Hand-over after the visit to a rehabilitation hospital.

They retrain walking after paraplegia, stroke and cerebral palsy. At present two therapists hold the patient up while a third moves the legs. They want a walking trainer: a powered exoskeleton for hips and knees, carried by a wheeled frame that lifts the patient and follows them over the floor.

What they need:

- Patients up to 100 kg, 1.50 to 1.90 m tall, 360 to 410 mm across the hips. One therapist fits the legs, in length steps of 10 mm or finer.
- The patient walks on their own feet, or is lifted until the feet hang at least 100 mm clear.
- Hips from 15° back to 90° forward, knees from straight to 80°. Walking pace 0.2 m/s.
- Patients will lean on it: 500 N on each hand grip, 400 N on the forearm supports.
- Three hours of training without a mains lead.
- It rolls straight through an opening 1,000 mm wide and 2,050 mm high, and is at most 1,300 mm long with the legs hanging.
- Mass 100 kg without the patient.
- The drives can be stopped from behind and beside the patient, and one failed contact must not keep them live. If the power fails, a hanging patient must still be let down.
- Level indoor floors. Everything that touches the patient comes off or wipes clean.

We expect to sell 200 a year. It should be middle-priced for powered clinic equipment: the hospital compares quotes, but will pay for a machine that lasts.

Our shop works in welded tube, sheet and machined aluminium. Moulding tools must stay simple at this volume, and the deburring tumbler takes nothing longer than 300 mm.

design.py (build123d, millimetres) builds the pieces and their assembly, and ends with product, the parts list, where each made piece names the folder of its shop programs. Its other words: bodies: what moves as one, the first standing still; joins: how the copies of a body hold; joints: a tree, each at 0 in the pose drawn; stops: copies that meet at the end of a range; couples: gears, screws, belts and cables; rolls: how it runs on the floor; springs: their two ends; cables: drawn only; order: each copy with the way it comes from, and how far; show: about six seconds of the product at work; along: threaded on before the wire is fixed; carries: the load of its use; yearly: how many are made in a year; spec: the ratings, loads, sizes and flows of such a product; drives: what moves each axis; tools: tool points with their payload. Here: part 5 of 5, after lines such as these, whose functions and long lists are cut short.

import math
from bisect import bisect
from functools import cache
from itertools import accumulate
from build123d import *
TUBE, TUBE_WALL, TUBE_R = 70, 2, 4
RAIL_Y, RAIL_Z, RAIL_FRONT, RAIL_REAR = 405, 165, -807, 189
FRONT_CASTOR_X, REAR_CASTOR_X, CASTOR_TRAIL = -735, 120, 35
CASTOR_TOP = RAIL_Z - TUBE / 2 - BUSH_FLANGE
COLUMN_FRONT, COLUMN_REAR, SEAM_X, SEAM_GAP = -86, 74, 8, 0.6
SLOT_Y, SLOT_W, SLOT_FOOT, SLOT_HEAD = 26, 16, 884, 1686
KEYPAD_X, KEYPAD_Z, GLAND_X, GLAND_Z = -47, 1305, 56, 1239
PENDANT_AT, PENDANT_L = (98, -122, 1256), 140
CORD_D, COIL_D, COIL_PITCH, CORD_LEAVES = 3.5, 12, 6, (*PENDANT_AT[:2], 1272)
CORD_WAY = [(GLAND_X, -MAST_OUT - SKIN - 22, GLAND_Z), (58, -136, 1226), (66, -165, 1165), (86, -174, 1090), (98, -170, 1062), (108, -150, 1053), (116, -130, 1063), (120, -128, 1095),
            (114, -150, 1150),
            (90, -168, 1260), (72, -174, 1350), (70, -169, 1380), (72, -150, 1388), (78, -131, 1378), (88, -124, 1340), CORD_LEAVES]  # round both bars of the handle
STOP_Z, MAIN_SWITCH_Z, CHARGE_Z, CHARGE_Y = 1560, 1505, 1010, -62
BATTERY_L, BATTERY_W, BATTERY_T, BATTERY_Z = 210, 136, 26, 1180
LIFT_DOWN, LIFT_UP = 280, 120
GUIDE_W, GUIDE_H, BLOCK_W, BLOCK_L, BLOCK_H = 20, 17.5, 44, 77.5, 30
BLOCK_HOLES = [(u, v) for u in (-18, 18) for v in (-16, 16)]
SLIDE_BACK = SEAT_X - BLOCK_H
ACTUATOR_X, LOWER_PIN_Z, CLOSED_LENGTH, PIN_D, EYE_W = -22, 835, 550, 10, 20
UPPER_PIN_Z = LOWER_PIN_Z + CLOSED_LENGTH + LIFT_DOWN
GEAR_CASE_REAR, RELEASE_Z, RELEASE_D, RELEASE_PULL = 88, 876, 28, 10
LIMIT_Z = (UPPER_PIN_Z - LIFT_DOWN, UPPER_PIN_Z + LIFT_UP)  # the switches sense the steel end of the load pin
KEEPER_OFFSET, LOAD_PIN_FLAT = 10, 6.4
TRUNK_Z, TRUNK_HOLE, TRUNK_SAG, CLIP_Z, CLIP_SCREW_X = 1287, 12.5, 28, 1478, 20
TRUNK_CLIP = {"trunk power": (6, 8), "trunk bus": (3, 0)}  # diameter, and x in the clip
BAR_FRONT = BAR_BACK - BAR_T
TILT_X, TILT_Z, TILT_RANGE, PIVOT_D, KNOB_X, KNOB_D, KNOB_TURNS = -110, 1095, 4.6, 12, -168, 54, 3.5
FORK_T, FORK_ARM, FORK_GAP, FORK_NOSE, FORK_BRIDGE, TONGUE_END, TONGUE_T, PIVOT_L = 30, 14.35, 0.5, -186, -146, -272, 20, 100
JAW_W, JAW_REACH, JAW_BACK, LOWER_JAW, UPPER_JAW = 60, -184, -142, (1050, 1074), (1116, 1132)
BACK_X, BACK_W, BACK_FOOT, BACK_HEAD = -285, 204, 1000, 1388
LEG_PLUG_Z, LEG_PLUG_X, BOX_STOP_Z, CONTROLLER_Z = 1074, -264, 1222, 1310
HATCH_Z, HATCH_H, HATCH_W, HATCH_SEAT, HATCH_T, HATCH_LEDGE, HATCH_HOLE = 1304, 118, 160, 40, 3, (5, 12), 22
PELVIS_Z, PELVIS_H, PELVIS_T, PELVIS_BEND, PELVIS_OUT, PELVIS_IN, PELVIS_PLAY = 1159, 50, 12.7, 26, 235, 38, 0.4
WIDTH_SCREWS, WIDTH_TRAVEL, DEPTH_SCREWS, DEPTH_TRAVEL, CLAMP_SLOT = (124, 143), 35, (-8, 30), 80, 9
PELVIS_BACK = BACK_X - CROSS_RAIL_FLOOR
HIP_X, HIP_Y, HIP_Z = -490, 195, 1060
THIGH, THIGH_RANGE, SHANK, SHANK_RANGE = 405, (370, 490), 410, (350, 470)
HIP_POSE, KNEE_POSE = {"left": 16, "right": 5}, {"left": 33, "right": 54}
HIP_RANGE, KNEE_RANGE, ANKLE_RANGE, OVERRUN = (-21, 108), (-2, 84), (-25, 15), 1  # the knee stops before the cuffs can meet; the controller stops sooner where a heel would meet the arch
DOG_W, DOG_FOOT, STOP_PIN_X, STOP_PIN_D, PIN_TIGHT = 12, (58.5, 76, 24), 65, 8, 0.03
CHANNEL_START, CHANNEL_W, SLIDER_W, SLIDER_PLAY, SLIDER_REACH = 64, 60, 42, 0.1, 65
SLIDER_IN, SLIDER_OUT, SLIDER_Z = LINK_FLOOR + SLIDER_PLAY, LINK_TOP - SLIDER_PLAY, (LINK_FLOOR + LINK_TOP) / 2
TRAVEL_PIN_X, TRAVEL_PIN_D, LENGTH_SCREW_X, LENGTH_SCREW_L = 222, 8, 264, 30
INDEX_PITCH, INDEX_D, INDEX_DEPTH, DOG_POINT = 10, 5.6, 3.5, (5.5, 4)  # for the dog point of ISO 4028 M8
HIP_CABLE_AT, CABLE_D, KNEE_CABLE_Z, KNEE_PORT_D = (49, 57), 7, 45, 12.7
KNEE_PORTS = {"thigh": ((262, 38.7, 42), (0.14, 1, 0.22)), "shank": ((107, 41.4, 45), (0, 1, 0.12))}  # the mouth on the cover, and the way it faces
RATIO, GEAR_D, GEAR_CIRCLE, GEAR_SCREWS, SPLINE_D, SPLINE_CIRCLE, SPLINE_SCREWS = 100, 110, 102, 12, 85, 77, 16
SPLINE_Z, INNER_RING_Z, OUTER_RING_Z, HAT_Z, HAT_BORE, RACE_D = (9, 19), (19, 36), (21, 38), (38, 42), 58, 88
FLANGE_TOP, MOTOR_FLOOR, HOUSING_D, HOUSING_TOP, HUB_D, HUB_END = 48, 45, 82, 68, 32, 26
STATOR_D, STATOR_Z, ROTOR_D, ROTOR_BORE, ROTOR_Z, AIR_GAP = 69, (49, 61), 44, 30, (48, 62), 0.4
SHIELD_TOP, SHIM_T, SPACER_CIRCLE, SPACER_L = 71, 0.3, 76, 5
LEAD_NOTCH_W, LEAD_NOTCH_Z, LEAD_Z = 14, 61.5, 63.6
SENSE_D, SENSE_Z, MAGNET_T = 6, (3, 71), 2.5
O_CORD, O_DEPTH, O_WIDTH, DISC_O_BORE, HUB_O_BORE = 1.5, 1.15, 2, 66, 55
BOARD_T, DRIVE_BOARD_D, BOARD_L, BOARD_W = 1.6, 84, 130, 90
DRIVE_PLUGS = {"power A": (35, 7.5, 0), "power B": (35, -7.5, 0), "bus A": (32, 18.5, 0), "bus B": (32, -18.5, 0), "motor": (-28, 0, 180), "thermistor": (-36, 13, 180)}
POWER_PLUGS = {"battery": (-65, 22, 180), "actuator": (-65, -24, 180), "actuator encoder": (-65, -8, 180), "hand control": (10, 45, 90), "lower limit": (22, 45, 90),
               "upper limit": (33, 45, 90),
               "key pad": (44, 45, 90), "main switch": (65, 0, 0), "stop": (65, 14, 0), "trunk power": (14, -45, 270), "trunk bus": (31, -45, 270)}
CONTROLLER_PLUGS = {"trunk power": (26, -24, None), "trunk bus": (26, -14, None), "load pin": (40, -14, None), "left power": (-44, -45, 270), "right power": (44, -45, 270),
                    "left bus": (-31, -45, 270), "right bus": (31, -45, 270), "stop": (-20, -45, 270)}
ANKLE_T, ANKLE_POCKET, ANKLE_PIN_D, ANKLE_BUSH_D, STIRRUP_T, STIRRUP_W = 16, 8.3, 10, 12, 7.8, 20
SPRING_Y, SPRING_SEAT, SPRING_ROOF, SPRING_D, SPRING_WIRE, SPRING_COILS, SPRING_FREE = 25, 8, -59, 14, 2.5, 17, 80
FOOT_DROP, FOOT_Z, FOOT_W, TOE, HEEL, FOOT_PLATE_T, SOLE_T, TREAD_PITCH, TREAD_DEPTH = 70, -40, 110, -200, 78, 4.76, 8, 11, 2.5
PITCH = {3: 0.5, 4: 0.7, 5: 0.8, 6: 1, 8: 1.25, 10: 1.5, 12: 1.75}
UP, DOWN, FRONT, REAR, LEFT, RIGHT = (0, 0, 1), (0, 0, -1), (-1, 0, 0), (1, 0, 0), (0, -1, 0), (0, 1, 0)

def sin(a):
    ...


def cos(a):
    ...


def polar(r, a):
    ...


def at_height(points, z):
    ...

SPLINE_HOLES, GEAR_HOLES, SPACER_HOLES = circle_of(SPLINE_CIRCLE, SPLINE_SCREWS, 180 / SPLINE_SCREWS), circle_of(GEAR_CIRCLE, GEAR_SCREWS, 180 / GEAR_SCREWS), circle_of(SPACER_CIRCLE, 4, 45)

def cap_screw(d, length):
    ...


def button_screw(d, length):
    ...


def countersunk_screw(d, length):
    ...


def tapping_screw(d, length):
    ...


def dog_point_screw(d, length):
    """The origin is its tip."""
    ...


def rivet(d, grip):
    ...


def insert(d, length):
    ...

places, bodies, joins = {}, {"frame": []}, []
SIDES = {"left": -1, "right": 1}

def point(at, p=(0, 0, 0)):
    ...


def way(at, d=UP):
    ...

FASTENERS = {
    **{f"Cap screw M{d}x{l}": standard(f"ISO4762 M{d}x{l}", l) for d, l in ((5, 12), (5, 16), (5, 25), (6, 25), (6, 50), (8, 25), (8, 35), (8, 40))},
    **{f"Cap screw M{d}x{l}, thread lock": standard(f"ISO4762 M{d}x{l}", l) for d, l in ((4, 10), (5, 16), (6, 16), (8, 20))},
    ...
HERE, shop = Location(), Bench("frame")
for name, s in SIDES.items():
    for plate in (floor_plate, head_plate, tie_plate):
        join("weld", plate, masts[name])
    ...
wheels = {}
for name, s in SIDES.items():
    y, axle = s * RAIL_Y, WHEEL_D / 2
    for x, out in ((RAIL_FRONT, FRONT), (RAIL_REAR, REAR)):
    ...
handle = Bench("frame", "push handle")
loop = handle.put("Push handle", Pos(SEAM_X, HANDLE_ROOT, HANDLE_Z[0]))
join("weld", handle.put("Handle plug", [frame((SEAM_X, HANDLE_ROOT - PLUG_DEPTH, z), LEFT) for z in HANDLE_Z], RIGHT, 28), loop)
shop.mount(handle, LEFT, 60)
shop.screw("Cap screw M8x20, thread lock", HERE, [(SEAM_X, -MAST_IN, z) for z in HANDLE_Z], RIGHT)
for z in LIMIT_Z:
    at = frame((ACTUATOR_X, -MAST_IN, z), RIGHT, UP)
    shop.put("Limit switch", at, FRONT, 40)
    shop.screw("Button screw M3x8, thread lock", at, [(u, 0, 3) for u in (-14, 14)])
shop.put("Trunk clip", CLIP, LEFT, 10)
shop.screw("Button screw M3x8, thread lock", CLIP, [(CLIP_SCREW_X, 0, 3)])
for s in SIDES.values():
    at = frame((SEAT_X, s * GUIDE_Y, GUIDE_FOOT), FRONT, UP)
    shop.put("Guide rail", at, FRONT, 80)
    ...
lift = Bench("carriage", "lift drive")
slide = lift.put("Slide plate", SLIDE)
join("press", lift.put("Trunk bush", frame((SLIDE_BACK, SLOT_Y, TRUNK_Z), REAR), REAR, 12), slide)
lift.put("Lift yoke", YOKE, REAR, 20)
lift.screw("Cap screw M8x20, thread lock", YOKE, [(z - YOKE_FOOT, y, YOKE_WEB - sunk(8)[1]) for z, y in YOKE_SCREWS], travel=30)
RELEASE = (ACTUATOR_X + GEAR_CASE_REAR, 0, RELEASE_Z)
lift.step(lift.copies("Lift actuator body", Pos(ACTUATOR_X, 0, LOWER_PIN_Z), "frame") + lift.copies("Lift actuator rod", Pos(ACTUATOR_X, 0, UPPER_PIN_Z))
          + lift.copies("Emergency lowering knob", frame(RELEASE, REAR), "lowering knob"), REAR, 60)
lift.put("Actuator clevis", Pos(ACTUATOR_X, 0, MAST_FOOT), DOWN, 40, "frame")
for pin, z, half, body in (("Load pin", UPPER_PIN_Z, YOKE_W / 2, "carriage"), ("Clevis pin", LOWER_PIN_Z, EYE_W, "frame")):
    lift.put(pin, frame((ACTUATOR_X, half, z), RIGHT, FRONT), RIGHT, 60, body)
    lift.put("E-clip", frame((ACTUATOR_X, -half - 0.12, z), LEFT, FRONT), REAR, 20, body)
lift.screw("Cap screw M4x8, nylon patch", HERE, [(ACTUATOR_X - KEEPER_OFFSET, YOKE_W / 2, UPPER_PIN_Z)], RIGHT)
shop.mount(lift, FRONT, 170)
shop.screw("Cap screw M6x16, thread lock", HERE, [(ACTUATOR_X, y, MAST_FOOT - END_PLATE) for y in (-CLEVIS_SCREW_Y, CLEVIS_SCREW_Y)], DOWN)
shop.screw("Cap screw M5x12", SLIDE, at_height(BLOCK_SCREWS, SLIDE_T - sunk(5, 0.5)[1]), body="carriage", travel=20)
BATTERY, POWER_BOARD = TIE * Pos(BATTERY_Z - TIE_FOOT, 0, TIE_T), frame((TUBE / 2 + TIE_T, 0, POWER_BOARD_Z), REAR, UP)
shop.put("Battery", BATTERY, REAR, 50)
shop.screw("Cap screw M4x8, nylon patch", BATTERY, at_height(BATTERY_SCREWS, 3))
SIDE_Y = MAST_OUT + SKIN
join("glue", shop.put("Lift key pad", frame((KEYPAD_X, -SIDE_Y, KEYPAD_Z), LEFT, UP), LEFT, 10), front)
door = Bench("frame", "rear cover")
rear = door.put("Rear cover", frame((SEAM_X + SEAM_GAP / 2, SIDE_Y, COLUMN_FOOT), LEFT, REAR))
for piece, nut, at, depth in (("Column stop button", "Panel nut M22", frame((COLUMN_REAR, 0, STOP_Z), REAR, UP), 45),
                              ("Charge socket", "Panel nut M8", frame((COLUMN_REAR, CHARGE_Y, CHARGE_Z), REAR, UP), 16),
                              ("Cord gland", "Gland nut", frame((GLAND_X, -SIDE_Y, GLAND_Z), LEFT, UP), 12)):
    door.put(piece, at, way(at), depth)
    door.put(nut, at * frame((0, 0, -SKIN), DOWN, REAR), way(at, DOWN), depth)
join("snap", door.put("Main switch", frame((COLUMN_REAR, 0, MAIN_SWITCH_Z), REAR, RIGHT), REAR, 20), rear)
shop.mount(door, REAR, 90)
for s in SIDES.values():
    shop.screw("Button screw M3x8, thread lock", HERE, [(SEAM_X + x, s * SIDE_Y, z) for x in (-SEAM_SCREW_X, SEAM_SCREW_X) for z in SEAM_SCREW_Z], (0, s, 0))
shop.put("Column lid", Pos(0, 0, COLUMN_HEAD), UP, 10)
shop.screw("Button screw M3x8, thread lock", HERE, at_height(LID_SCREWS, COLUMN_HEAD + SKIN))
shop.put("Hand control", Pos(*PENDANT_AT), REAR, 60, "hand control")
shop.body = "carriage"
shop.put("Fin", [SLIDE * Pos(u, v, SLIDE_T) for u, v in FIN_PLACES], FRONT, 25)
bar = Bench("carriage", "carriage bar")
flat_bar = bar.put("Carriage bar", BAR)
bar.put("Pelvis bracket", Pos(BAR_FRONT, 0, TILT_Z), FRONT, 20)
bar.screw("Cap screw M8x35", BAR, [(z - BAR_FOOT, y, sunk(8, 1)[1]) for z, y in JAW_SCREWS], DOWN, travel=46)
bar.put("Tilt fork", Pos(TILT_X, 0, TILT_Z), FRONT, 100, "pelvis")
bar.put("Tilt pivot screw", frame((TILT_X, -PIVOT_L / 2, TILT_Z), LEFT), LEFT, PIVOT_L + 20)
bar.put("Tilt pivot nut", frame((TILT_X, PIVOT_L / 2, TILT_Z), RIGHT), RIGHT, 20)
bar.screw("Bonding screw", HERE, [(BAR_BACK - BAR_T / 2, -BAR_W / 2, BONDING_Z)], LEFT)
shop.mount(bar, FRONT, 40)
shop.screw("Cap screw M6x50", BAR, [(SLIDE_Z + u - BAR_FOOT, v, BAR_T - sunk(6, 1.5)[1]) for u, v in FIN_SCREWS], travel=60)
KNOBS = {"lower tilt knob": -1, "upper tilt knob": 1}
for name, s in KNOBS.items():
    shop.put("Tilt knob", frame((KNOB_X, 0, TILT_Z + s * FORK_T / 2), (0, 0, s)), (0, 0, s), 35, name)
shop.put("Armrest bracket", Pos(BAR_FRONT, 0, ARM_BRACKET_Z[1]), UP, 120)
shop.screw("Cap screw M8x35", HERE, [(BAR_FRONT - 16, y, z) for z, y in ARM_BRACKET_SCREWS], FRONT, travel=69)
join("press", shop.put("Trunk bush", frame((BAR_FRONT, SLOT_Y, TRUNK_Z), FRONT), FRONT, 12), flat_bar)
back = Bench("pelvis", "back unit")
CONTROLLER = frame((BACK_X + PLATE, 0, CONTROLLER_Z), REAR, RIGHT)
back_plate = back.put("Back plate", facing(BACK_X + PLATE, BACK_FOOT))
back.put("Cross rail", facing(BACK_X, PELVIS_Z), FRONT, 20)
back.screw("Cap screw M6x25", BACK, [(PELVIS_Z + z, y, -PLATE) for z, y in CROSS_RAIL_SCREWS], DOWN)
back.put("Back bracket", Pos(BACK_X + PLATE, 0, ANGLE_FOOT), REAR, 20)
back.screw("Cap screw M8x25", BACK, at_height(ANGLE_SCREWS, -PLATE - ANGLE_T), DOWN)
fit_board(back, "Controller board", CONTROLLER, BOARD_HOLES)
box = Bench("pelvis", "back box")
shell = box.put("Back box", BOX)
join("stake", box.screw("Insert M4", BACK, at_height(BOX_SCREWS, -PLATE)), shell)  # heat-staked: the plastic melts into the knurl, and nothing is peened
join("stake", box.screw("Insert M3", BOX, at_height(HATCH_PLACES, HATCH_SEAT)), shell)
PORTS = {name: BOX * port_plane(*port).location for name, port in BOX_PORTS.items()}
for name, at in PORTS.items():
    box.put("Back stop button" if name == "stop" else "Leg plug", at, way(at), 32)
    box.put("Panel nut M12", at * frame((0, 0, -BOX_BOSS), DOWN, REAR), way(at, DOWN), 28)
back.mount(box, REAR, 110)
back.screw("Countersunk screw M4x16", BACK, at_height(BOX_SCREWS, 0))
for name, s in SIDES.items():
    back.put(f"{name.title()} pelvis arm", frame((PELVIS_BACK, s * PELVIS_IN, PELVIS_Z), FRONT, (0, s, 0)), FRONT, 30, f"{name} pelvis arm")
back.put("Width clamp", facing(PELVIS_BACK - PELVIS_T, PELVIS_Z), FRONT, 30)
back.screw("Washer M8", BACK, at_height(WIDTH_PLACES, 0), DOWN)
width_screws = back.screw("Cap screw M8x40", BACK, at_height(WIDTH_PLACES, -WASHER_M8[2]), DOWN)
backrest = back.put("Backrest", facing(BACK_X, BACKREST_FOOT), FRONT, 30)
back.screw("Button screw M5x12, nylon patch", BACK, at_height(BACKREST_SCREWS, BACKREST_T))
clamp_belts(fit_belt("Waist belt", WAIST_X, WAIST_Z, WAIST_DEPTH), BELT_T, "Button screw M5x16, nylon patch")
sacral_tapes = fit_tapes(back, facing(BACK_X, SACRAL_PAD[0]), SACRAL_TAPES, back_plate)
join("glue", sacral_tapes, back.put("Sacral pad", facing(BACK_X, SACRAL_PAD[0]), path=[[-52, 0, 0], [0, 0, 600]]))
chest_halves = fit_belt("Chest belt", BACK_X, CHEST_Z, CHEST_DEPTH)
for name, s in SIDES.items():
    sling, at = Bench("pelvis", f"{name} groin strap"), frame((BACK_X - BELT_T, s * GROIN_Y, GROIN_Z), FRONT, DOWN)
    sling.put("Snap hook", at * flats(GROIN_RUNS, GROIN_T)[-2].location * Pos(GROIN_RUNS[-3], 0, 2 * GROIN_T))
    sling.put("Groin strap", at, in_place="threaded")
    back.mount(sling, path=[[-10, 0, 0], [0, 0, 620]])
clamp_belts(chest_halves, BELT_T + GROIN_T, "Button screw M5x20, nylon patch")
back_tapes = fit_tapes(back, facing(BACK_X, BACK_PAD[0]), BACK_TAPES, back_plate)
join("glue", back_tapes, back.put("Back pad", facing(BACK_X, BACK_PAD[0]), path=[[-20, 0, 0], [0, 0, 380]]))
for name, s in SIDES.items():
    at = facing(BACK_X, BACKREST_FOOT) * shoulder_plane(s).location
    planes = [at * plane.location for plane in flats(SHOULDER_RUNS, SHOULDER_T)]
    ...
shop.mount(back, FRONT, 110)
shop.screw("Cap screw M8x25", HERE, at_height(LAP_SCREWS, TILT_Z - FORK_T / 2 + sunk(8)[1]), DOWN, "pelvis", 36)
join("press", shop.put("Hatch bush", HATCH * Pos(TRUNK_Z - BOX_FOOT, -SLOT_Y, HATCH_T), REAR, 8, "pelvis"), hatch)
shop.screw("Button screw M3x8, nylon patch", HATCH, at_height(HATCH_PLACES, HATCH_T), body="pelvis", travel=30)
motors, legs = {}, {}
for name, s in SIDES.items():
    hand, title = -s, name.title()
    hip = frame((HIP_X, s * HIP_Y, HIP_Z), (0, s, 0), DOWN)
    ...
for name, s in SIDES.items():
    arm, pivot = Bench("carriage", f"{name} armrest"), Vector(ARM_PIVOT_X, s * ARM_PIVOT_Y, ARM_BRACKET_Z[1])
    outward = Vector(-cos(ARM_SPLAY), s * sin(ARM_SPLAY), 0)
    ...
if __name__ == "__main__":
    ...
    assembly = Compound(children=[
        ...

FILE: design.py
        *[at * button_screw(5, 10) for at in places["Button screw M5x10, thread lock"]],  # Button screw M5x10, thread lock
        *[at * button_screw(5, 12) for at in places["Button screw M5x12, nylon patch"]],  # Button screw M5x12, nylon patch
        *[at * button_screw(5, 16) for at in places["Button screw M5x16, nylon patch"]],  # Button screw M5x16, nylon patch
        *[at * button_screw(5, 20) for at in places["Button screw M5x20, nylon patch"]],  # Button screw M5x20, nylon patch
        *[at * cap_screw(4, 25) for at in places["Disc screw M4x25, thread lock"]],  # Disc screw M4x25, thread lock
        *[at * cap_screw(4, 35) for at in places["Gear screw M4x35, thread lock"]],  # Gear screw M4x35, thread lock
        *[at * dog_point_screw(8, LENGTH_SCREW_L) for at in places["Length clamp screw"]],  # Length clamp screw
        *[at * countersunk_screw(8, 35) for at in places["Pelvis clamp screw"]],  # Pelvis clamp screw
        *[at * countersunk_screw(8, 30) for at in places["Armrest screw, thread lock"]],  # Armrest screw, thread lock
        *[at * countersunk_screw(8, 30) for at in places["Stirrup screw, thread lock"]],  # Stirrup screw, thread lock
        *[at * countersunk_screw(4, 16) for at in places["Countersunk screw M4x16"]],  # Countersunk screw M4x16
        *[at * button_screw(4, 8) for at in places["Bonding screw"]],  # Bonding screw
        *[at * tapping_screw(3.5, 12) for at in places["Tapping screw 3.5"]],  # Tapping screw 3.5
        *[at * rivet(5, 14.8) for at in places["Harness rivet"]],  # Harness rivet
        *[at * rivet(4, 11) for at in places["Rivet"]],  # Rivet
        *[at * rivet(4, 10.5) for at in places["Thigh rivet"]],  # Thigh rivet
        *[at * rivet(4, 7.5) for at in places["Heel rivet"]],  # Heel rivet
        *[at * rivet(4, 11) for at in places["Strap rivet"]],  # Strap rivet
        *[at * rivet(4, 12.25) for at in places["Shin rivet"]],  # Shin rivet
        *[at * insert(3, 6) for at in places["Insert M3"]],  # Insert M3
        *[at * insert(4, 8) for at in places["Insert M4"]],  # Insert M4
    ])

WHITE, BLACK, BRIGHT = "#f1f1f5 paint", "#1a1b20 anodised aluminium", "aluminium"
NAVY, WEBBING, GREY = "#2b2c55 fabric", "#202127 fabric", "#3a3d4a fabric"
S235, AL6061, AL7075, AL5052 = "mild steel S235", "aluminium 6061-T6", "aluminium 7075-T6", "aluminium 5052-H32"
MADE = [
    (S235, WHITE, "Floor rail, Post, Arch beam, Arch brace, Foot brace, Castor bush, Castor nut plate, Left mast, Right mast, Column floor, Column head, Tie plate"),
    (AL5052, WHITE, "Column lid, Front cover, Rear cover"),
    (S235, "#20242e paint", "Push handle, Handle plug"),
    ("structural steel S355", "#343a46 paint", "Armrest post, Armrest tube"),
    (AL6061, BRIGHT, "Slide plate, Fin, Lift yoke, Actuator clevis, Thrust washer, Back bracket, Motor housing, End shield, Magnet carrier"),
    (AL7075, BRIGHT, "Pelvis bracket, Cuff band"),
    (AL6061, BLACK, "Carriage bar, Armrest bracket, Pad clamp, Back plate, Cross rail, Width clamp, Depth clamp, Link"),
    (AL7075, BLACK, "Tilt fork, Left hanger, Right hanger, Left thigh slider, Right thigh slider, Left shank slider, Right shank slider, Stop dog"),
    (AL7075, BLACK, "Left ankle housing, Right ankle housing, Foot bracket, Stirrup cap, Left pelvis arm, Right pelvis arm"),
    (AL5052, BLACK, "Pad plate, Channel lid, Backrest, Left calf shell, Right calf shell"),
    (AL7075, "#56565c anodised aluminium", "Foot plate"),
    (AL5052, BRIGHT, "Joint cap"),
    (AL6061, "#ee7a3c anodised aluminium", "Cap bezel"),
    ("stainless steel 420", "stainless steel", "Stirrup"),
    ("stainless steel 304", "stainless steel", "Belt plate, Strap plate"),
    ("stainless steel 303", "stainless steel", "Encoder shaft"),
    ("alloy steel 42CrMo4", "steel", "Rotor shaft"),
    ("spring steel", "steel", "Ankle spring"),
    ("ABS", "#f1f1f5 plastic", "Back box, Service hatch, Left thigh cover, Right thigh cover, Left shank cover, Right shank cover"),
    ("ABS", "#1a1b20 plastic", "Heel cup, Left thigh shell, Right thigh shell"),
    ("foam", "#17171d rubber", "Forearm pad, Sacral pad, Back pad, Thigh liner, Calf liner"),
    ("rubber", "black rubber", "Sole"),
    ("fabric", NAVY, "Shoulder strap, Chest belt"),
    ("fabric", WEBBING, "Waist belt, Groin strap, Forearm strap, Foot strap, Heel pad"),
    ("fabric", GREY, "Left thigh strap, Right thigh strap, Shin strap"),
    ("FR4", "green plastic", "Drive board, Power board, Controller board"),
]


def thread(d, pitch, start, end, male=True, at=(0, 0)):
    return {"male": male, "d": d, "pitch": pitch, "from": [*at, start], "to": [*at, end]}


def bought(name, material, finish, grams=None, threads=None, **more):
    return {"bought": name, "material": material, "finish": finish, **({"grams": grams} if grams else {}), **({"threads": threads} if threads else {}), **more}


GEAR = "strain wave gear unit, hat type, size 25, ratio 100, 67 N m rated, 157 N m peak, with crossed roller output bearing"
MOTOR = "frameless brushless motor 69 x 12, 20 poles, 24 V 250 W, 0.66 N m rated, 2 N m peak, with winding thermistor"
ACTUATOR = "linear actuator 24 V 5 A 3000 N, 400 stroke, self-locking, with backup nut, Hall encoder and braked emergency lowering"
GUIDE = "profile rail guide size 20, 820 long, with two blocks"
RIGID, SWIVEL = "rigid castor 100 mm with wheel guards, four-hole top plate with steel sleeves", "swivel castor 100 mm with brake, M12 stem, thread lock"
STEEL, NYLON, DARK = "bearing steel 100Cr6", "PA6-GF30", "#17181c plastic"
BOUGHT = {
    "Tube cap": bought("ribbed tube insert 70 x 70 x 2", "LDPE", DARK, 22),
    "Front castor fork": bought(RIGID, NYLON, DARK, 330),
    "Front wheel": bought(RIGID, NYLON, "black rubber", 230),
    "Rear castor stem": bought(SWIVEL, S235, "zinc steel", 140, [thread(12, 1.75, 0, 15)]),
    "Rear castor fork": bought(SWIVEL, S235, "zinc steel", 430),
    "Rear wheel": bought(SWIVEL, NYLON, "#33363c rubber", 230),
    "Guide rail": bought(GUIDE, STEEL, "steel", 1810),
    "Guide block": bought(GUIDE, STEEL, "steel", 300, [thread(5, 0.8, BLOCK_H, BLOCK_H - 8, False, p) for p in BLOCK_HOLES]),
    "Lift actuator body": bought(ACTUATOR, AL6061, DARK, 2300),
    "Lift actuator rod": bought(ACTUATOR, "stainless steel 304", "stainless steel", 700),
    "Emergency lowering knob": bought(ACTUATOR, NYLON, "#c8201c plastic", 20),
    "Load pin": bought("load pin 10 x 50, 5 kN, strain gauge bridge with amplifier", "stainless steel 420", "stainless steel", 55),
    "Clevis pin": bought("clevis pin 10 x 40 with clip groove", "steel C45", "zinc steel"),
    "E-clip": {"bought": "DIN6799 8"},
    "Limit switch": bought("inductive limit switch, flat, 24 V, 8 mm range", "PBT-GF30", "#d9a514 plastic", 15),
    "Tilt knob": bought("star knob 54 with M10 x 40 stud", "steel C45", DARK, 60, [thread(10, 1.5, 0, 40)]),
    "Tilt pivot screw": bought(f"shoulder screw ISO 7379 {PIVOT_D} x {PIVOT_L}, M10", "alloy steel 42CrMo4", "zinc steel", None, [thread(10, 1.5, -PIVOT_L, -PIVOT_L - 16)]),
    "Tilt pivot nut": {"bought": "ISO7040 M10"},
    "Ankle pin": bought("shoulder screw ISO 7379 10 x 16, M8, thread lock", "alloy steel 42CrMo4", "zinc steel", None, [thread(8, 1.25, -ANKLE_T, -ANKLE_T - 11)]),
    "Ankle bush": bought("PTFE-lined wrapped bush 10 x 12 x 8", "phosphor bronze", "bronze"),
    "Ankle thrust washer": bought("PTFE-lined thrust washer 14 x 26 x 1.5", "phosphor bronze", "bronze"),
    "Ankle shim": bought("shim ring DIN 988 19 x 26 x 0.5, from a set of 0.1 to 1 in steps of 0.05", "spring steel", "steel"),
    "Length clamp screw": bought(f"dog point set screw ISO 4028 M8 x {LENGTH_SCREW_L}, nylon patch", "alloy steel 42CrMo4", "zinc steel", None, [thread(8, 1.25, DOG_POINT[1], LENGTH_SCREW_L)]),
    "Grip": bought("foam handle grip for 32 tube, closed end", "foam", "#3c424e rubber", 25),
    "Buckle": bought("quick-connect harness buckle with two locking bars, for 50 mm webbing, 9 kN", AL7075, BLACK, 95),
    "Snap hook": bought("forged snap hook with locking gate and adjuster, for 50 mm webbing, 10 kN", "alloy steel 42CrMo4", "blackened steel", 125),
    "Cam buckle": bought("steel cam buckle with screw-on tab, for 50 mm webbing, 2.5 kN", "steel C45", "blackened steel", 95),
    "Strap slide": bought("crimp-on steel keeper for a 56 mm padded strap", "stainless steel 304", "stainless steel", 14),
    "Foot strap tape": bought("hook-and-loop tape 20 x 46, a heat-bonded and a self-adhesive half", "fabric", WEBBING, 1),
    "Shoulder strap tape": bought("heat-bonded hook tape 50 x 80", "fabric", WEBBING, 2),
    "Pad tape": bought("hook-and-loop tape 16 x 45, a heat-bonded and a self-adhesive half", "fabric", WEBBING, 1),
    "Insole": bought("pressure-sensing insole with its own cell and radio", "foam", "#26272d rubber", 45),
    "Motor stator": bought(MOTOR, "electrical steel M270-35A", "copper", 190),
    "Motor rotor": bought(MOTOR, "steel C45", "steel", 75),
    "Circular spline": bought(GEAR, "alloy steel 42CrMo4", "steel", 185),
    "Flexspline": bought(GEAR, "alloy steel 42CrMo4", "steel", 170),
    "Wave generator": bought(GEAR, STEEL, "steel", 130),
    "Output bearing inner ring": bought(GEAR, STEEL, "steel", 320, [thread(4, 0.7, INNER_RING_Z[0], INNER_RING_Z[0] + 13, False, p) for p in SPLINE_HOLES]),
    "Output bearing outer ring": bought(GEAR, STEEL, "steel", 400),
    "Rotor bearing inner ring": {"bought": "BEARING 6802"},
    "Rotor bearing outer ring": {"bought": "BEARING 6802"},
    "Bearing shim": bought("shim ring 21 x 23.8 x 0.3, from a set in steps of 0.05", "spring steel", "steel", 0.3),
    "Shaft seal": bought("radial lip seal 15 x 24 x 5, NBR", "rubber NBR", "black rubber", 2),
    "Bore seal": bought("radial lip seal 6 x 10 x 2, NBR", "rubber NBR", "black rubber", 0.2),
    "Lead bush": bought("slit lead grommet for a 14 x 6.5 notch", "rubber NBR", "black rubber"),
    "Trunk bush": bought("open grommet bush for a 12.5 mm hole", "PA6", DARK),
    "Hatch bush": bought("split strain relief bush for a 22 mm hole", "PA6", DARK),
    "Knee cable bush": bought("split strain relief bush for a 12.7 mm hole and 7 mm cable", "PA6", "#dcdde2 plastic"),
    "Trunk clip": bought("double cable clip, 6 and 3 mm", "PA6", DARK),
    "Disc O-ring": {"bought": f"ORING {DISC_O_BORE}x{O_CORD}", "material": "rubber NBR"},
    "Hub O-ring": {"bought": f"ORING {HUB_O_BORE}x{O_CORD}", "material": "rubber NBR"},
    "Output encoder magnet": {"bought": f"MAGNET {SENSE_D}x{MAGNET_T}"},
    "Rotor encoder magnet": bought("encoder ring magnet 32 x 22 x 1.5, 20 poles on its face", "steel C45", "nickel", 5),
    "Stop pin": {"bought": f"ISO2338 {STOP_PIN_D}x16"},
    "Travel pin": {"bought": f"ISO2338 {TRAVEL_PIN_D}x20"},
    "Stop buffer": bought("urethane buffer pad 11 x 9 x 5, 95 Shore A", "TPU", "black rubber"),
    "Battery": bought("lithium-ion battery 25.2 V 10 Ah with protection board and thermistor", "PC-ABS V0", DARK, 1350),
    "Column stop button": bought("emergency stop button 22 mm, latching, two NC contacts, 24 V 3 A", "PC V0", "#c8201c plastic", 45, [thread(22, 1, 0, -12)]),
    "Back stop button": bought("emergency stop button 12 mm, latching, two NC contacts, 24 V 1 A", "PC V0", "#c8201c plastic", 10, [thread(12, 1, 0, -12)]),
    "Leg plug": bought("M12 hybrid panel socket with field-wireable plug, 2 power contacts 16 A and CAN", "PA6-GF30 V0", DARK, 40, [thread(12, 1, 0, -13)]),
    "Lift key pad": bought("membrane key pad, two keys, self-adhesive", "PC", DARK, 2),
    "Hand control": bought("hand control with coiled cord, six keys, 3.3 V", "PC-ABS", DARK, 110),
    "Cord gland": {"bought": "GLAND M12", "finish": "#dcdde2 plastic"},
    "Main switch": {"bought": "SWITCH rocker"},
    "Charge socket": {"bought": "JACK 5.5x2.1"},
    "Panel nut M22": bought("panel nut M22 x 1", NYLON, DARK, None, [thread(22, 1, 0, 5, False)]),
    "Panel nut M12": bought("panel nut M12 x 1", "brass C360", "nickel", None, [thread(12, 1, 0, 3, False)]),
    "Panel nut M8": bought("panel nut M8 x 1", "brass C360", "nickel", None, [thread(8, 1, 0, 2, False)]),
    "Gland nut": bought("gland lock nut M12 x 1.5", NYLON, DARK, None, [thread(12, 1.5, 0, 5, False)]),
}

joints = [{"name": "lift", "type": "slide", "on": "frame", "moves": "carriage", "at": [ACTUATOR_X, 0, UPPER_PIN_Z], "axis": UP, "range": [-LIFT_DOWN, LIFT_UP]}]
stops = [{"joint": "lift", "at": end, "between": ["Lift actuator rod-1", "Lift actuator body-1"]} for end in (-LIFT_DOWN, LIFT_UP)]
drives = [{"joint": "lift", "by": ["Lift actuator body-1", "Lift actuator rod-1"], "rated": 3000, "peak": 3600, "speed": 12, "brake": True}]
couples, springs = [], []
joints.append({"name": "emergency lowering", "type": "slide", "on": "frame", "moves": "lowering knob", "at": RELEASE, "axis": REAR, "range": [0, RELEASE_PULL], "holds_by": "hand"})
stops += [{"joint": "emergency lowering", "at": end, "between": ["Emergency lowering knob-1", "Lift actuator body-1"]} for end in (0, RELEASE_PULL)]
# The pelvis tilts with both knobs backed off; they are then run in against the fork from above and below.
joints += [{"name": name, "type": "screw", "on": "carriage", "moves": name, "at": [KNOB_X, 0, TILT_Z + s * FORK_T / 2], "axis": [0, 0, s], "pitch": PITCH[10], "comes_out": True,
            "range": [0, 360 * (abs(jaw - TILT_Z) - FORK_T / 2) / PITCH[10]]} for (name, s), jaw in zip(KNOBS.items(), (LOWER_JAW[0], UPPER_JAW[1]))]
joints.append({"name": "pelvis tilt", "type": "hinge", "on": "carriage", "moves": "pelvis", "at": [TILT_X, 0, TILT_Z], "axis": RIGHT, "range": [-TILT_RANGE, TILT_RANGE],
               "after": dict.fromkeys(KNOBS, 360 * KNOB_TURNS), "holds_by": ["Tilt knob-1", "Tilt fork-1"]})
stops += [{"joint": "pelvis tilt", "at": end, "between": ["Tilt fork-1", "Pelvis bracket-1"]} for end in (-TILT_RANGE, TILT_RANGE)]
for k, (name, s) in enumerate(SIDES.items()):
    leg, title, arm = legs[name], name.title(), f"{name.title()} pelvis arm-1"
    joints += [
        {"name": f"{name} swivel", "type": "hinge", "on": "frame", "moves": f"{name} swivel", "at": [REAR_CASTOR_X, s * RAIL_Y, CASTOR_TOP], "axis": UP},
        {"name": f"{name} pelvis width", "type": "slide", "on": "pelvis", "moves": f"{name} pelvis arm", "at": [PELVIS_BACK, s * WIDTH_SCREWS[0], PELVIS_Z], "axis": [0, s, 0],
         "range": [-WIDTH_TRAVEL, WIDTH_TRAVEL], "holds_by": ["Width clamp-1", arm]},
        {"name": f"{name} pelvis depth", "type": "slide", "on": f"{name} pelvis arm", "moves": f"{name} hanger", "at": [HIP_X, s * PELVIS_OUT, PELVIS_Z], "axis": REAR,
         "range": [0, DEPTH_TRAVEL], "holds_by": [leg["depth_clamp"], arm]},
    ]
    stops += [{"joint": f"{name} pelvis width", "at": end, "between": [arm, screw]} for end, screw in zip((WIDTH_TRAVEL, -WIDTH_TRAVEL), width_screws[2 * k :])]
    stops += [{"joint": f"{name} pelvis depth", "at": end, "between": [arm, screw]} for end, screw in zip((0, DEPTH_TRAVEL), leg["depth_screws"])]
    for n, (joint, parent, limb, axis, span, pose, length, lengths) in enumerate((("hip", "hanger", "thigh", RIGHT, HIP_RANGE, HIP_POSE, THIGH, THIGH_RANGE),
            ("knee", "thigh slider", "shank", LEFT, KNEE_RANGE, KNEE_POSE, SHANK, SHANK_RANGE))):
        stator, rotor, wave, flexspline = motors[f"{name} {joint}"]
        (lock, tip), lock_joint = leg[f"{limb}_clamp"], f"{name} {limb} length screw"
        at, slider, travel = point(leg[joint], (0, 0, sum(OUTER_RING_Z) / 2)), f"{title} {limb} slider-1", [v - length for v in lengths]
        joints += [
            {"name": f"{name} {joint}", "type": "hinge", "on": f"{name} {parent}", "moves": f"{name} {limb}", "at": at, "axis": axis, "range": [v - pose[name] for v in span]},
            {"name": f"{name} {joint} rotor", "type": "hinge", "on": f"{name} {limb}", "moves": f"{name} {joint} rotor", "at": at, "axis": axis},
            {"name": lock_joint, "type": "screw", "on": f"{name} {limb}", "moves": lock_joint, "at": point(tip), "axis": way(tip), "pitch": PITCH[8], "comes_out": True,
             "range": [0, 360 * ((CHANNEL_W - SLIDER_W) / 2 + INDEX_DEPTH - DOG_POINT[1]) / PITCH[8]]},
            {"name": f"{name} {limb} length", "type": "slide", "on": f"{name} {limb}", "moves": f"{name} {limb} slider",
             "at": point(leg[limb], (TRAVEL_PIN_X, 0, SLIDER_Z)),
             "axis": way(leg[limb], REAR), "range": travel, "after": {lock_joint: 360 * (INDEX_DEPTH + 1) / PITCH[8]}, "holds_by": [lock, slider]},
        ]
        stops += [{"joint": f"{name} {limb} length", "at": end, "between": [slider, f"Travel pin-{2 * k + n + 1}"]} for end in travel]
        couples.append({"follows": f"{name} {joint} rotor", "drive": f"{name} {joint}", "ratio": -(RATIO + 1), "between": [wave, flexspline], "unit": True})
        # With a patient's leg, the hip asks about 41 N m in the stride and 90 N m with the leg held straight out.
        drives.append({"joint": f"{name} {joint}", "by": [stator, rotor], "rated": 46, "peak": 120, "speed": 160, "brake": False})
    middle = SLIDER_OUT + ANKLE_POCKET / 2
    joints.append({"name": f"{name} ankle", "type": "hinge", "on": f"{name} shank slider", "moves": f"{name} foot", "at": point(leg["ankle"], (0, 0, middle)), "axis": RIGHT,
                   "range": ANKLE_RANGE, "holds_by": "load"})
    stops += [{"joint": f"{name} ankle", "at": end, "between": [leg["stirrup"], leg["housing"]]} for end in ANKLE_RANGE]
    springs.append({"copy": leg["spring"], "from": [f"{name} shank slider", point(leg["ankle"], (SPRING_ROOF, leg["hand"] * SPRING_Y, middle))],
                    "to": [f"{name} foot", point(leg["ankle"], (SPRING_SEAT, leg["hand"] * SPRING_Y, middle))]})
joints.append({"name": "hand control", "type": "ball", "on": "frame", "moves": "hand control", "at": CORD_LEAVES, "axis": UP, "slack": True})
joints += [{"name": name, "type": "hinge", "on": on, "moves": name, "at": at, "axis": LEFT} for name, (on, at, _) in wheels.items()]


def cable(d, finish, *legs_of_way):
    """legs_of_way: (body, frame, points). The cable passes each point along the line between its neighbours, or along the direction given as the point's second half."""
    stations = [(body, point(at, p[:3]), way(at, p[3:]) if len(p) > 3 else None) for body, at, points in legs_of_way for p in points]
    through = []
    for k, (body, p, direction) in enumerate(stations):
        before, after = Vector(stations[max(k - 1, 0)][1]), Vector(stations[min(k + 1, len(stations) - 1)][1])
        through.append([body, p, [round(v, 4) for v in Vector(direction or after - before).normalized()]])
    return {"d": d, "finish": finish, "through": through}


def coil_round(points):
    """Quarter turns of a coiled cord that hangs through the points, with a straight tail at each end."""
    line = Edge.make_spline(points)
    count, side, turns = round(4 * line.length / COIL_PITCH), Vector(REAR), []
    for k in range(8, count - 7):
        along = line.tangent_at(k / count)
        side = (side - along * side.dot(along)).normalized()
        r = (COIL_D - CORD_D) / 2 * min(1, (k - 8) / 6, (count - 8 - k) / 6)
        turns.append(tuple(line.position_at(k / count) + side.rotate(Axis((0, 0, 0), along), 90 * k) * r))
    return [(*points[0], *LEFT), *turns, (*points[-1], *DOWN)]


def mouth(board, plugs, name, leaving=False, aside=0):
    """The station at which a lead enters or leaves a plug; board: the frame under the board's spacers."""
    u, v, facing = plugs[name]
    out = UP if facing is None else (*polar(1, facing), 0)
    return board, [(u + aside * abs(out[1]), v + aside * abs(out[0]), SPACER_L + BOARD_T + (6 if facing is None else 2.5), *(c if leaving else -c for c in out))]


# Rails: BATTERY 25.2 V (29.4 full), 15 A fuse, from the pack. LOGIC 25.2 V, 1 A, behind the main switch, for the power and controller boards.
#   MOTOR 25.2 V, 15 A, behind relays K1 and K2 of the power board in series; each coil runs through its own contact of both stop buttons. The drive boards live on it alone.
#   With K2 dropped (stop, main switch, flat battery, the power board's own check) MOTOR lies across a braking resistor, and a raised leg sinks at 60 to 100 degrees a second. The lift is then let down by its knob.
#   On the controller board MOTOR also feeds LOGIC, through a 1 A fuse and a diode.
#   The power board reads the joint angles off the CAN bus and the lift's height off its encoder, and drops K1 and K2 by itself before a heel can strike the arch or the column.
#   Each board makes its own 3.3 V 0.5 A and, where it has a bridge, 12 V 0.5 A for the gate drivers.
# Lift motor (5 A): H-bridge of the power board, actuator lead. Its Hall encoder, both limit switches, key pad and hand control: inputs of the power board, a lead each.
# Hip and knee motors (10 A rated, 30 A in the phases at peak torque and low speed): three-phase bridge of their own drive board, phase leads.
#   The controller holds each leg's draw from MOTOR to 10 A and the sum to 15 A. Rotor and output encoders are chips on the drive board.
#   A thermistor in the winding (its own lead) and one at the bridge limit how long more than the rated torque is given; the leg is then lowered.
# MOTOR and the CAN bus run power board - trunk - controller board - leg plug - hip cable - hip board - knee cable - knee board.
# Load pin: analogue input of the controller board, beside the trunk. Back stop button: its lead to the controller board, then the trunk's stop pair. Insoles: radio.
BLACK_LEAD, RED_LEAD, GREY_CABLE = "black rubber", "#b0221c rubber", "#9a9ca3 rubber"
fixed, lifted, tilted = ((lambda *points, body=body: (body, HERE, points)) for body in ("frame", "carriage", "pelvis"))
supply = lambda name, leaving=False, aside=0: ("frame", *mouth(POWER_BOARD, POWER_PLUGS, name, leaving, aside))
control = lambda name, aside=0: ("pelvis", *mouth(CONTROLLER, CONTROLLER_PLUGS, name, aside=aside))


def to_back_box(y, z):
    """Through the carriage and, with slack for the tilt, into the back box; y and z: the cable's place in the bushes."""
    y, z, box_x = SLOT_Y + y, TRUNK_Z + z, BACK_X + HATCH_SEAT + HATCH_T
    return lifted((SLIDE_BACK + 1, y, z, *FRONT), (BAR_FRONT - 1, y, z, *FRONT), ((BAR_FRONT + box_x) / 2, y, z - TRUNK_SAG, *FRONT)), tilted((box_x + 2, y, z, *FRONT), (box_x - 5, y, z, *FRONT))


cables = [
    cable(5, RED_LEAD, fixed((52, -52, BATTERY_Z + BATTERY_L / 2, *UP)), supply("battery")),
    cable(3, BLACK_LEAD, fixed((COLUMN_REAR - 13, CHARGE_Y, CHARGE_Z, *FRONT), (48, CHARGE_Y + 2, CHARGE_Z + 16, *UP), (50, -54, BATTERY_Z - BATTERY_L / 2, *UP))),
    *(cable(1.2, RED_LEAD, fixed((COLUMN_REAR - 17.1, 3.5 * k, MAIN_SWITCH_Z, *FRONT), (47, 2 * k, MAIN_SWITCH_Z - 10, *DOWN)), supply("main switch", aside=-0.6 * k)) for k in (-1, 1)),
    *(cable(1.2, RED_LEAD, fixed((COLUMN_REAR - 40, 2.5 * k, STOP_Z, *FRONT), (20, k - 5, STOP_Z - 14, *DOWN), (36, k - 14, 1505)), supply("stop", aside=-0.6 * k)) for k in (-3, -1, 1, 3)),
    cable(4, BLACK_LEAD, fixed((50, 12, LOWER_PIN_Z + 160, *UP), (50, 45, 1030), (50, 76, 1075, *UP), (50, 76, 1285, *UP), (49, 50, 1309, *LEFT)), supply("actuator")),
    cable(2, BLACK_LEAD, fixed((56, 6, LOWER_PIN_Z + 160, *UP), (56, 45, 1034), (56, 76, 1075, *UP), (56, 76, 1285, *UP), (55, 40, 1310, *LEFT)), supply("actuator encoder")),
    cable(2, BLACK_LEAD, fixed((ACTUATOR_X + 6, -37, LIMIT_Z[0], *REAR), (10, -37, LIMIT_Z[0] + 30, *UP), (14, -37, 1460, *UP), (34, -37, 1484, *REAR), (50, -56, 1474),
                               (48, -68, 1440, *DOWN)), supply("lower limit")),
    cable(2, BLACK_LEAD, fixed((ACTUATOR_X + 6, -37, LIMIT_Z[1], *REAR), (10, -37, LIMIT_Z[1] - 30, *DOWN), (14, -37, 1520, *DOWN), (36, -37, 1492), (52, -54, 1470),
                               (48, -62, 1448, *DOWN)), supply("upper limit")),
    cable(1.5, BLACK_LEAD, fixed((KEYPAD_X, -SIDE_Y, KEYPAD_Z, *RIGHT), (KEYPAD_X, -89.3, KEYPAD_Z + 7, *UP), (KEYPAD_X, -89.3, 1705, *UP), (KEYPAD_X, -66, 1728, *RIGHT),
                                 (-30, -39, 1728, *REAR), (4, -40, 1690, *DOWN),
                                 (8, -40, 1520, *DOWN), (36, -40, 1488), (50, -52, 1476), (48, -56, 1456, *DOWN)), supply("key pad")),
    cable(CORD_D, BLACK_LEAD, fixed((GLAND_X, -SIDE_Y - 22, GLAND_Z, *RIGHT), (GLAND_X, -87, GLAND_Z, *RIGHT), (GLAND_X, -74, GLAND_Z + 14, *UP), (50, -76, 1385, *UP)),
          supply("hand control")),
    cable(CORD_D, BLACK_LEAD, fixed(*coil_round(CORD_WAY))),
    cable(CORD_D, BLACK_LEAD, fixed((*CORD_LEAVES, *DOWN)), ("hand control", HERE, [(*PENDANT_AT, *DOWN)])),
    cable(2, BLACK_LEAD, lifted((ACTUATOR_X - LOAD_PIN_FLAT, 33, UPPER_PIN_Z, *FRONT), (-52, 33, UPPER_PIN_Z - 24, *DOWN), (-52, 30, TRUNK_Z + 18, *DOWN)), *to_back_box(1.8, 2.6),
          control("load pin")),
    *(cable(1.2, RED_LEAD, ("pelvis", PORTS["stop"], [(0, k, -28, *DOWN)]), tilted((-264, -42 - k, BOX_STOP_Z + 8 + k)), control("stop", -0.6 * k)) for k in (-3, -1, 1, 3)),
]
for name, in_bush, drop in (("trunk power", (0, -2.1), 0), ("trunk bus", (-1.6, 2.9), 8)):  # a loop between the masts takes up the lift
    d, x = TRUNK_CLIP[name]
    cables.append(cable(d, BLACK_LEAD, supply(name, True), fixed((50 + drop, 70 - drop, 1445, *UP), (52 + drop, 54 - drop, 1492 + drop), (30, 36, 1514 + drop, *FRONT),
                                                                 (x, 36, CLIP_Z + 12, *DOWN), (x, 36, CLIP_Z - 8, *DOWN), (20 - drop, 36, 1250, *DOWN)),
                        lifted((-10, 36, 1090 + drop, *FRONT), (-42 + drop, 36, 1125, *UP), (-42 + drop, 34, TRUNK_Z - 30, *UP)), *to_back_box(*in_bush), control(name)))


def through_port(limb, leaving):
    """The stations at both ends of a knee cable's bush."""
    mouth, along = Vector(KNEE_PORTS[limb][0]), Vector(KNEE_PORTS[limb][1]).normalized() * (1 if leaving else -1)
    return [(*(mouth + along * s), *along) for s in (-5, 5)]


KNEE_LOOP = {"left": [(275, 105), (318, 185), (402, 213), (452, 178)], "right": [(264, 130), (284, 230), (347, 268), (403, 218)]}

for name, s in SIDES.items():
    leg, hand = legs[name], legs[name]["hand"]
    on = lambda limb, *points, body=None: (f"{name} {body or limb}", leg[limb], [tuple(v * hand if k % 3 == 1 else v for k, v in enumerate(p)) for p in points])
    socket = lambda limb, plug, leaving=False, aside=0: (f"{name} {limb}", *mouth(leg[limb] * Pos(0, 0, SHIELD_TOP), DRIVE_PLUGS, plug, leaving, aside))
    near, far = "AB"[::hand]
    for plug, d, x in (("power", 4, -261), ("bus", 2, -256)):
        cables.append(cable(d, BLACK_LEAD, ("pelvis", PORTS[name], [(x + 259, 0, -13, *DOWN)]), tilted((x, s * 66, LEG_PLUG_Z + 30, *UP), (x, s * 62, 1200, *UP)),
                            control(f"{name} {plug}")))
    hip_end, knee_start, knee_end = (34, 35, 58), (66, -6, 51), (68, 8, 51)
    cables += [
        cable(CABLE_D, GREY_CABLE, ("pelvis", PORTS[name], [(0, 0, 54, *UP)]), tilted((LEG_PLUG_X + 2, s * 236, LEG_PLUG_Z + 1), (-282, s * 292, 1095), (-340, s * 298, 1128)),
              on("thigh", (-76, 86, 74), (-48, *HIP_CABLE_AT, *REAR), (-6, *HIP_CABLE_AT, *REAR), (*hip_end, 1, -1, 0))),
        cable(CABLE_D, GREY_CABLE, on("thigh", (*knee_start, 1, 0, -0.2), (110, -4, 47, *REAR), (228, -2, 44, *REAR), *through_port("thigh", True),
                                      *at_height(KNEE_LOOP[name][:2], KNEE_CABLE_Z)), on("thigh", *at_height(KNEE_LOOP[name][2:], KNEE_CABLE_Z), body="shank"),
              on("shank", *through_port("shank", False), (82, 8, 48, *FRONT), (*knee_end, -1, 0, 0.3))),
    ]
    for plug, d, y, x in (("power", 2.4, 8, 45), ("bus", 1.5, 18.5, 41)):  # the cores of each cable, from the end of its jacket
        cables += [cable(d, RED_LEAD, on("thigh", (*hip_end, 1, -1, 0), (x + 2, y + 6, 66, 0, -0.5, 1), (x, y, 75, -0.3, 0, 1)), socket("thigh", f"{plug} {near}")),
                   cable(d, RED_LEAD, socket("thigh", f"{plug} {far}", True), on("thigh", (x, -y, 75, 0.3, 0, -1), (*knee_start, 1, 0, -0.2))),
                   cable(d, RED_LEAD, on("shank", (*knee_end, -1, 0, 0.3), (x, y, 75, -0.3, 0, 1)), socket("shank", f"{plug} {near}"))]
    for limb in ("thigh", "shank"):
        for plug, d, y, aside in (("motor", 2, -4, -5), ("motor", 2, -1.6, 0), ("motor", 2, 0.8, 5), ("thermistor", 1.2, 3.6, 0)):  # out through the notch, and round the board's edge
            edge, across, top = -HOUSING_D / 2, DRIVE_PLUGS[plug][1] + aside, SHIELD_TOP + SPACER_L + BOARD_T + 2.5
            loop = [(3 - STATOR_D / 2, y, LEAD_Z, *FRONT), (edge, y, LEAD_Z, *FRONT), (edge - 8, (y + across) / 2, (LEAD_Z + top) / 2), (edge, across, top, *REAR)]
            cables.append(cable(d, BLACK_LEAD, (f"{name} {limb}", leg[limb], loop), socket(limb, plug, aside=aside)))


def at_rest(name):
    return HIP_POSE[name], KNEE_POSE[name], 0


def gait(left, right, lift, roll, seconds):
    angles = {f"{name} {joint}": angle - pose for name, leg in (("left", left), ("right", right)) for joint, angle, pose in zip(("hip", "knee", "ankle"), leg, at_rest(name))}
    return {"move": {**angles, "lift": lift, "roll": roll}, "seconds": seconds}


WALK_Z, STEP, SOLE_DROP, FLOOR_GAP = 889, 360, FOOT_DROP + FOOT_PLATE_T + SOLE_T, 1.5


def reach(ahead, rise=0, pitch=0):
    """The angles that bring the ankle so far ahead of the hip and so far over its height on the floor, with the toe pitched up."""
    drop = WALK_Z - SOLE_DROP - FLOOR_GAP - rise
    knee = math.degrees(math.acos((ahead**2 + drop**2 - THIGH**2 - SHANK**2) / (2 * THIGH * SHANK)))
    hip = math.degrees(math.atan2(ahead, drop) + math.atan2(SHANK * sin(knee), THIGH + SHANK * cos(knee)))
    return round(hip, 1), round(knee, 1), round(pitch + knee - hip, 1)


# A stride in sixteen phases. The hip keeps its height, and the frame rolls as far as the standing foot goes back.
STANCE = [(STEP / 3 - k * STEP / 8,) for k in range(6)] + [(-150, 7, -2), (-195, 18, -5), (-240, 31, -9)]
SWING = [(-225, 86, -25), (-180, 92, -25), (-95, 86, -20), (0, 70, -12), (70, 48, -5), (120, 25, 0), (135, 8, 0)]
STRIDE = [reach(*phase) for phase in STANCE + SWING]
WALK = [{**gait(STRIDE[k % 16], STRIDE[(k + 8) % 16], WALK_Z - HIP_Z, k * STEP / 8, 0.15), "steady": True} for k in range(1, 17)]
HANGING, KNEE_LIFT = (8, 8, 0), (70, 80, 0)
PATIENT = [HIP_X + 40, 0, HIP_Z]  # where the weight acts, in the groin straps
product = {
    "name": "Lower-limb gait training exoskeleton robot on a wheeled lifting frame",
    "yearly": 200,
    "pieces": {**{name: {"folder": name.lower().replace(" ", "_"), "material": material, "finish": finish} for material, finish, names in MADE for name in names.split(", ")},
               **BOUGHT, **{name: entry for name, (entry, _) in FASTENERS.items()}},
    "bodies": bodies,
    "joins": joins,
    "joints": joints,
    "stops": stops,
    "couples": couples,
    "drives": drives,
    "springs": springs,
    "cables": cables,
    "tools": [{"on": "Back plate-1", "at": PATIENT, "payload_kg": 100}],
    "rolls": {"along": FRONT, "wheels": [[name, tyre[0]] for name, (_, _, tyre) in wheels.items()]},
    "order": shop.steps,
    "show": [gait(STRIDE[0], STRIDE[4], WALK_Z - HIP_Z, 0, 1.5), *WALK, gait(KNEE_LIFT, HANGING, 110, 2 * STEP, 1.8), gait(HANGING, KNEE_LIFT, 110, 2 * STEP, 1.0)],
    "carries": [{"on": ["Back plate-1"], "newtons": 1000}, {"on": ["Pad plate-1", "Pad plate-2"], "newtons": 400}],
    "spec": {"grams": 100000, "size": [None, 2 * RAIL_Y + TUBE, 1820], "volts": 25.2, "watts": 80, "run_hours": 3,
             "loads": [{"on": "Back plate-1", "newtons": 1000, "way": DOWN, "at": PATIENT},
                       *({"on": f"{piece}-{k}", "newtons": 500, "way": DOWN} for piece in ("Harness ring", "Grip") for k in (1, 2))]},
}
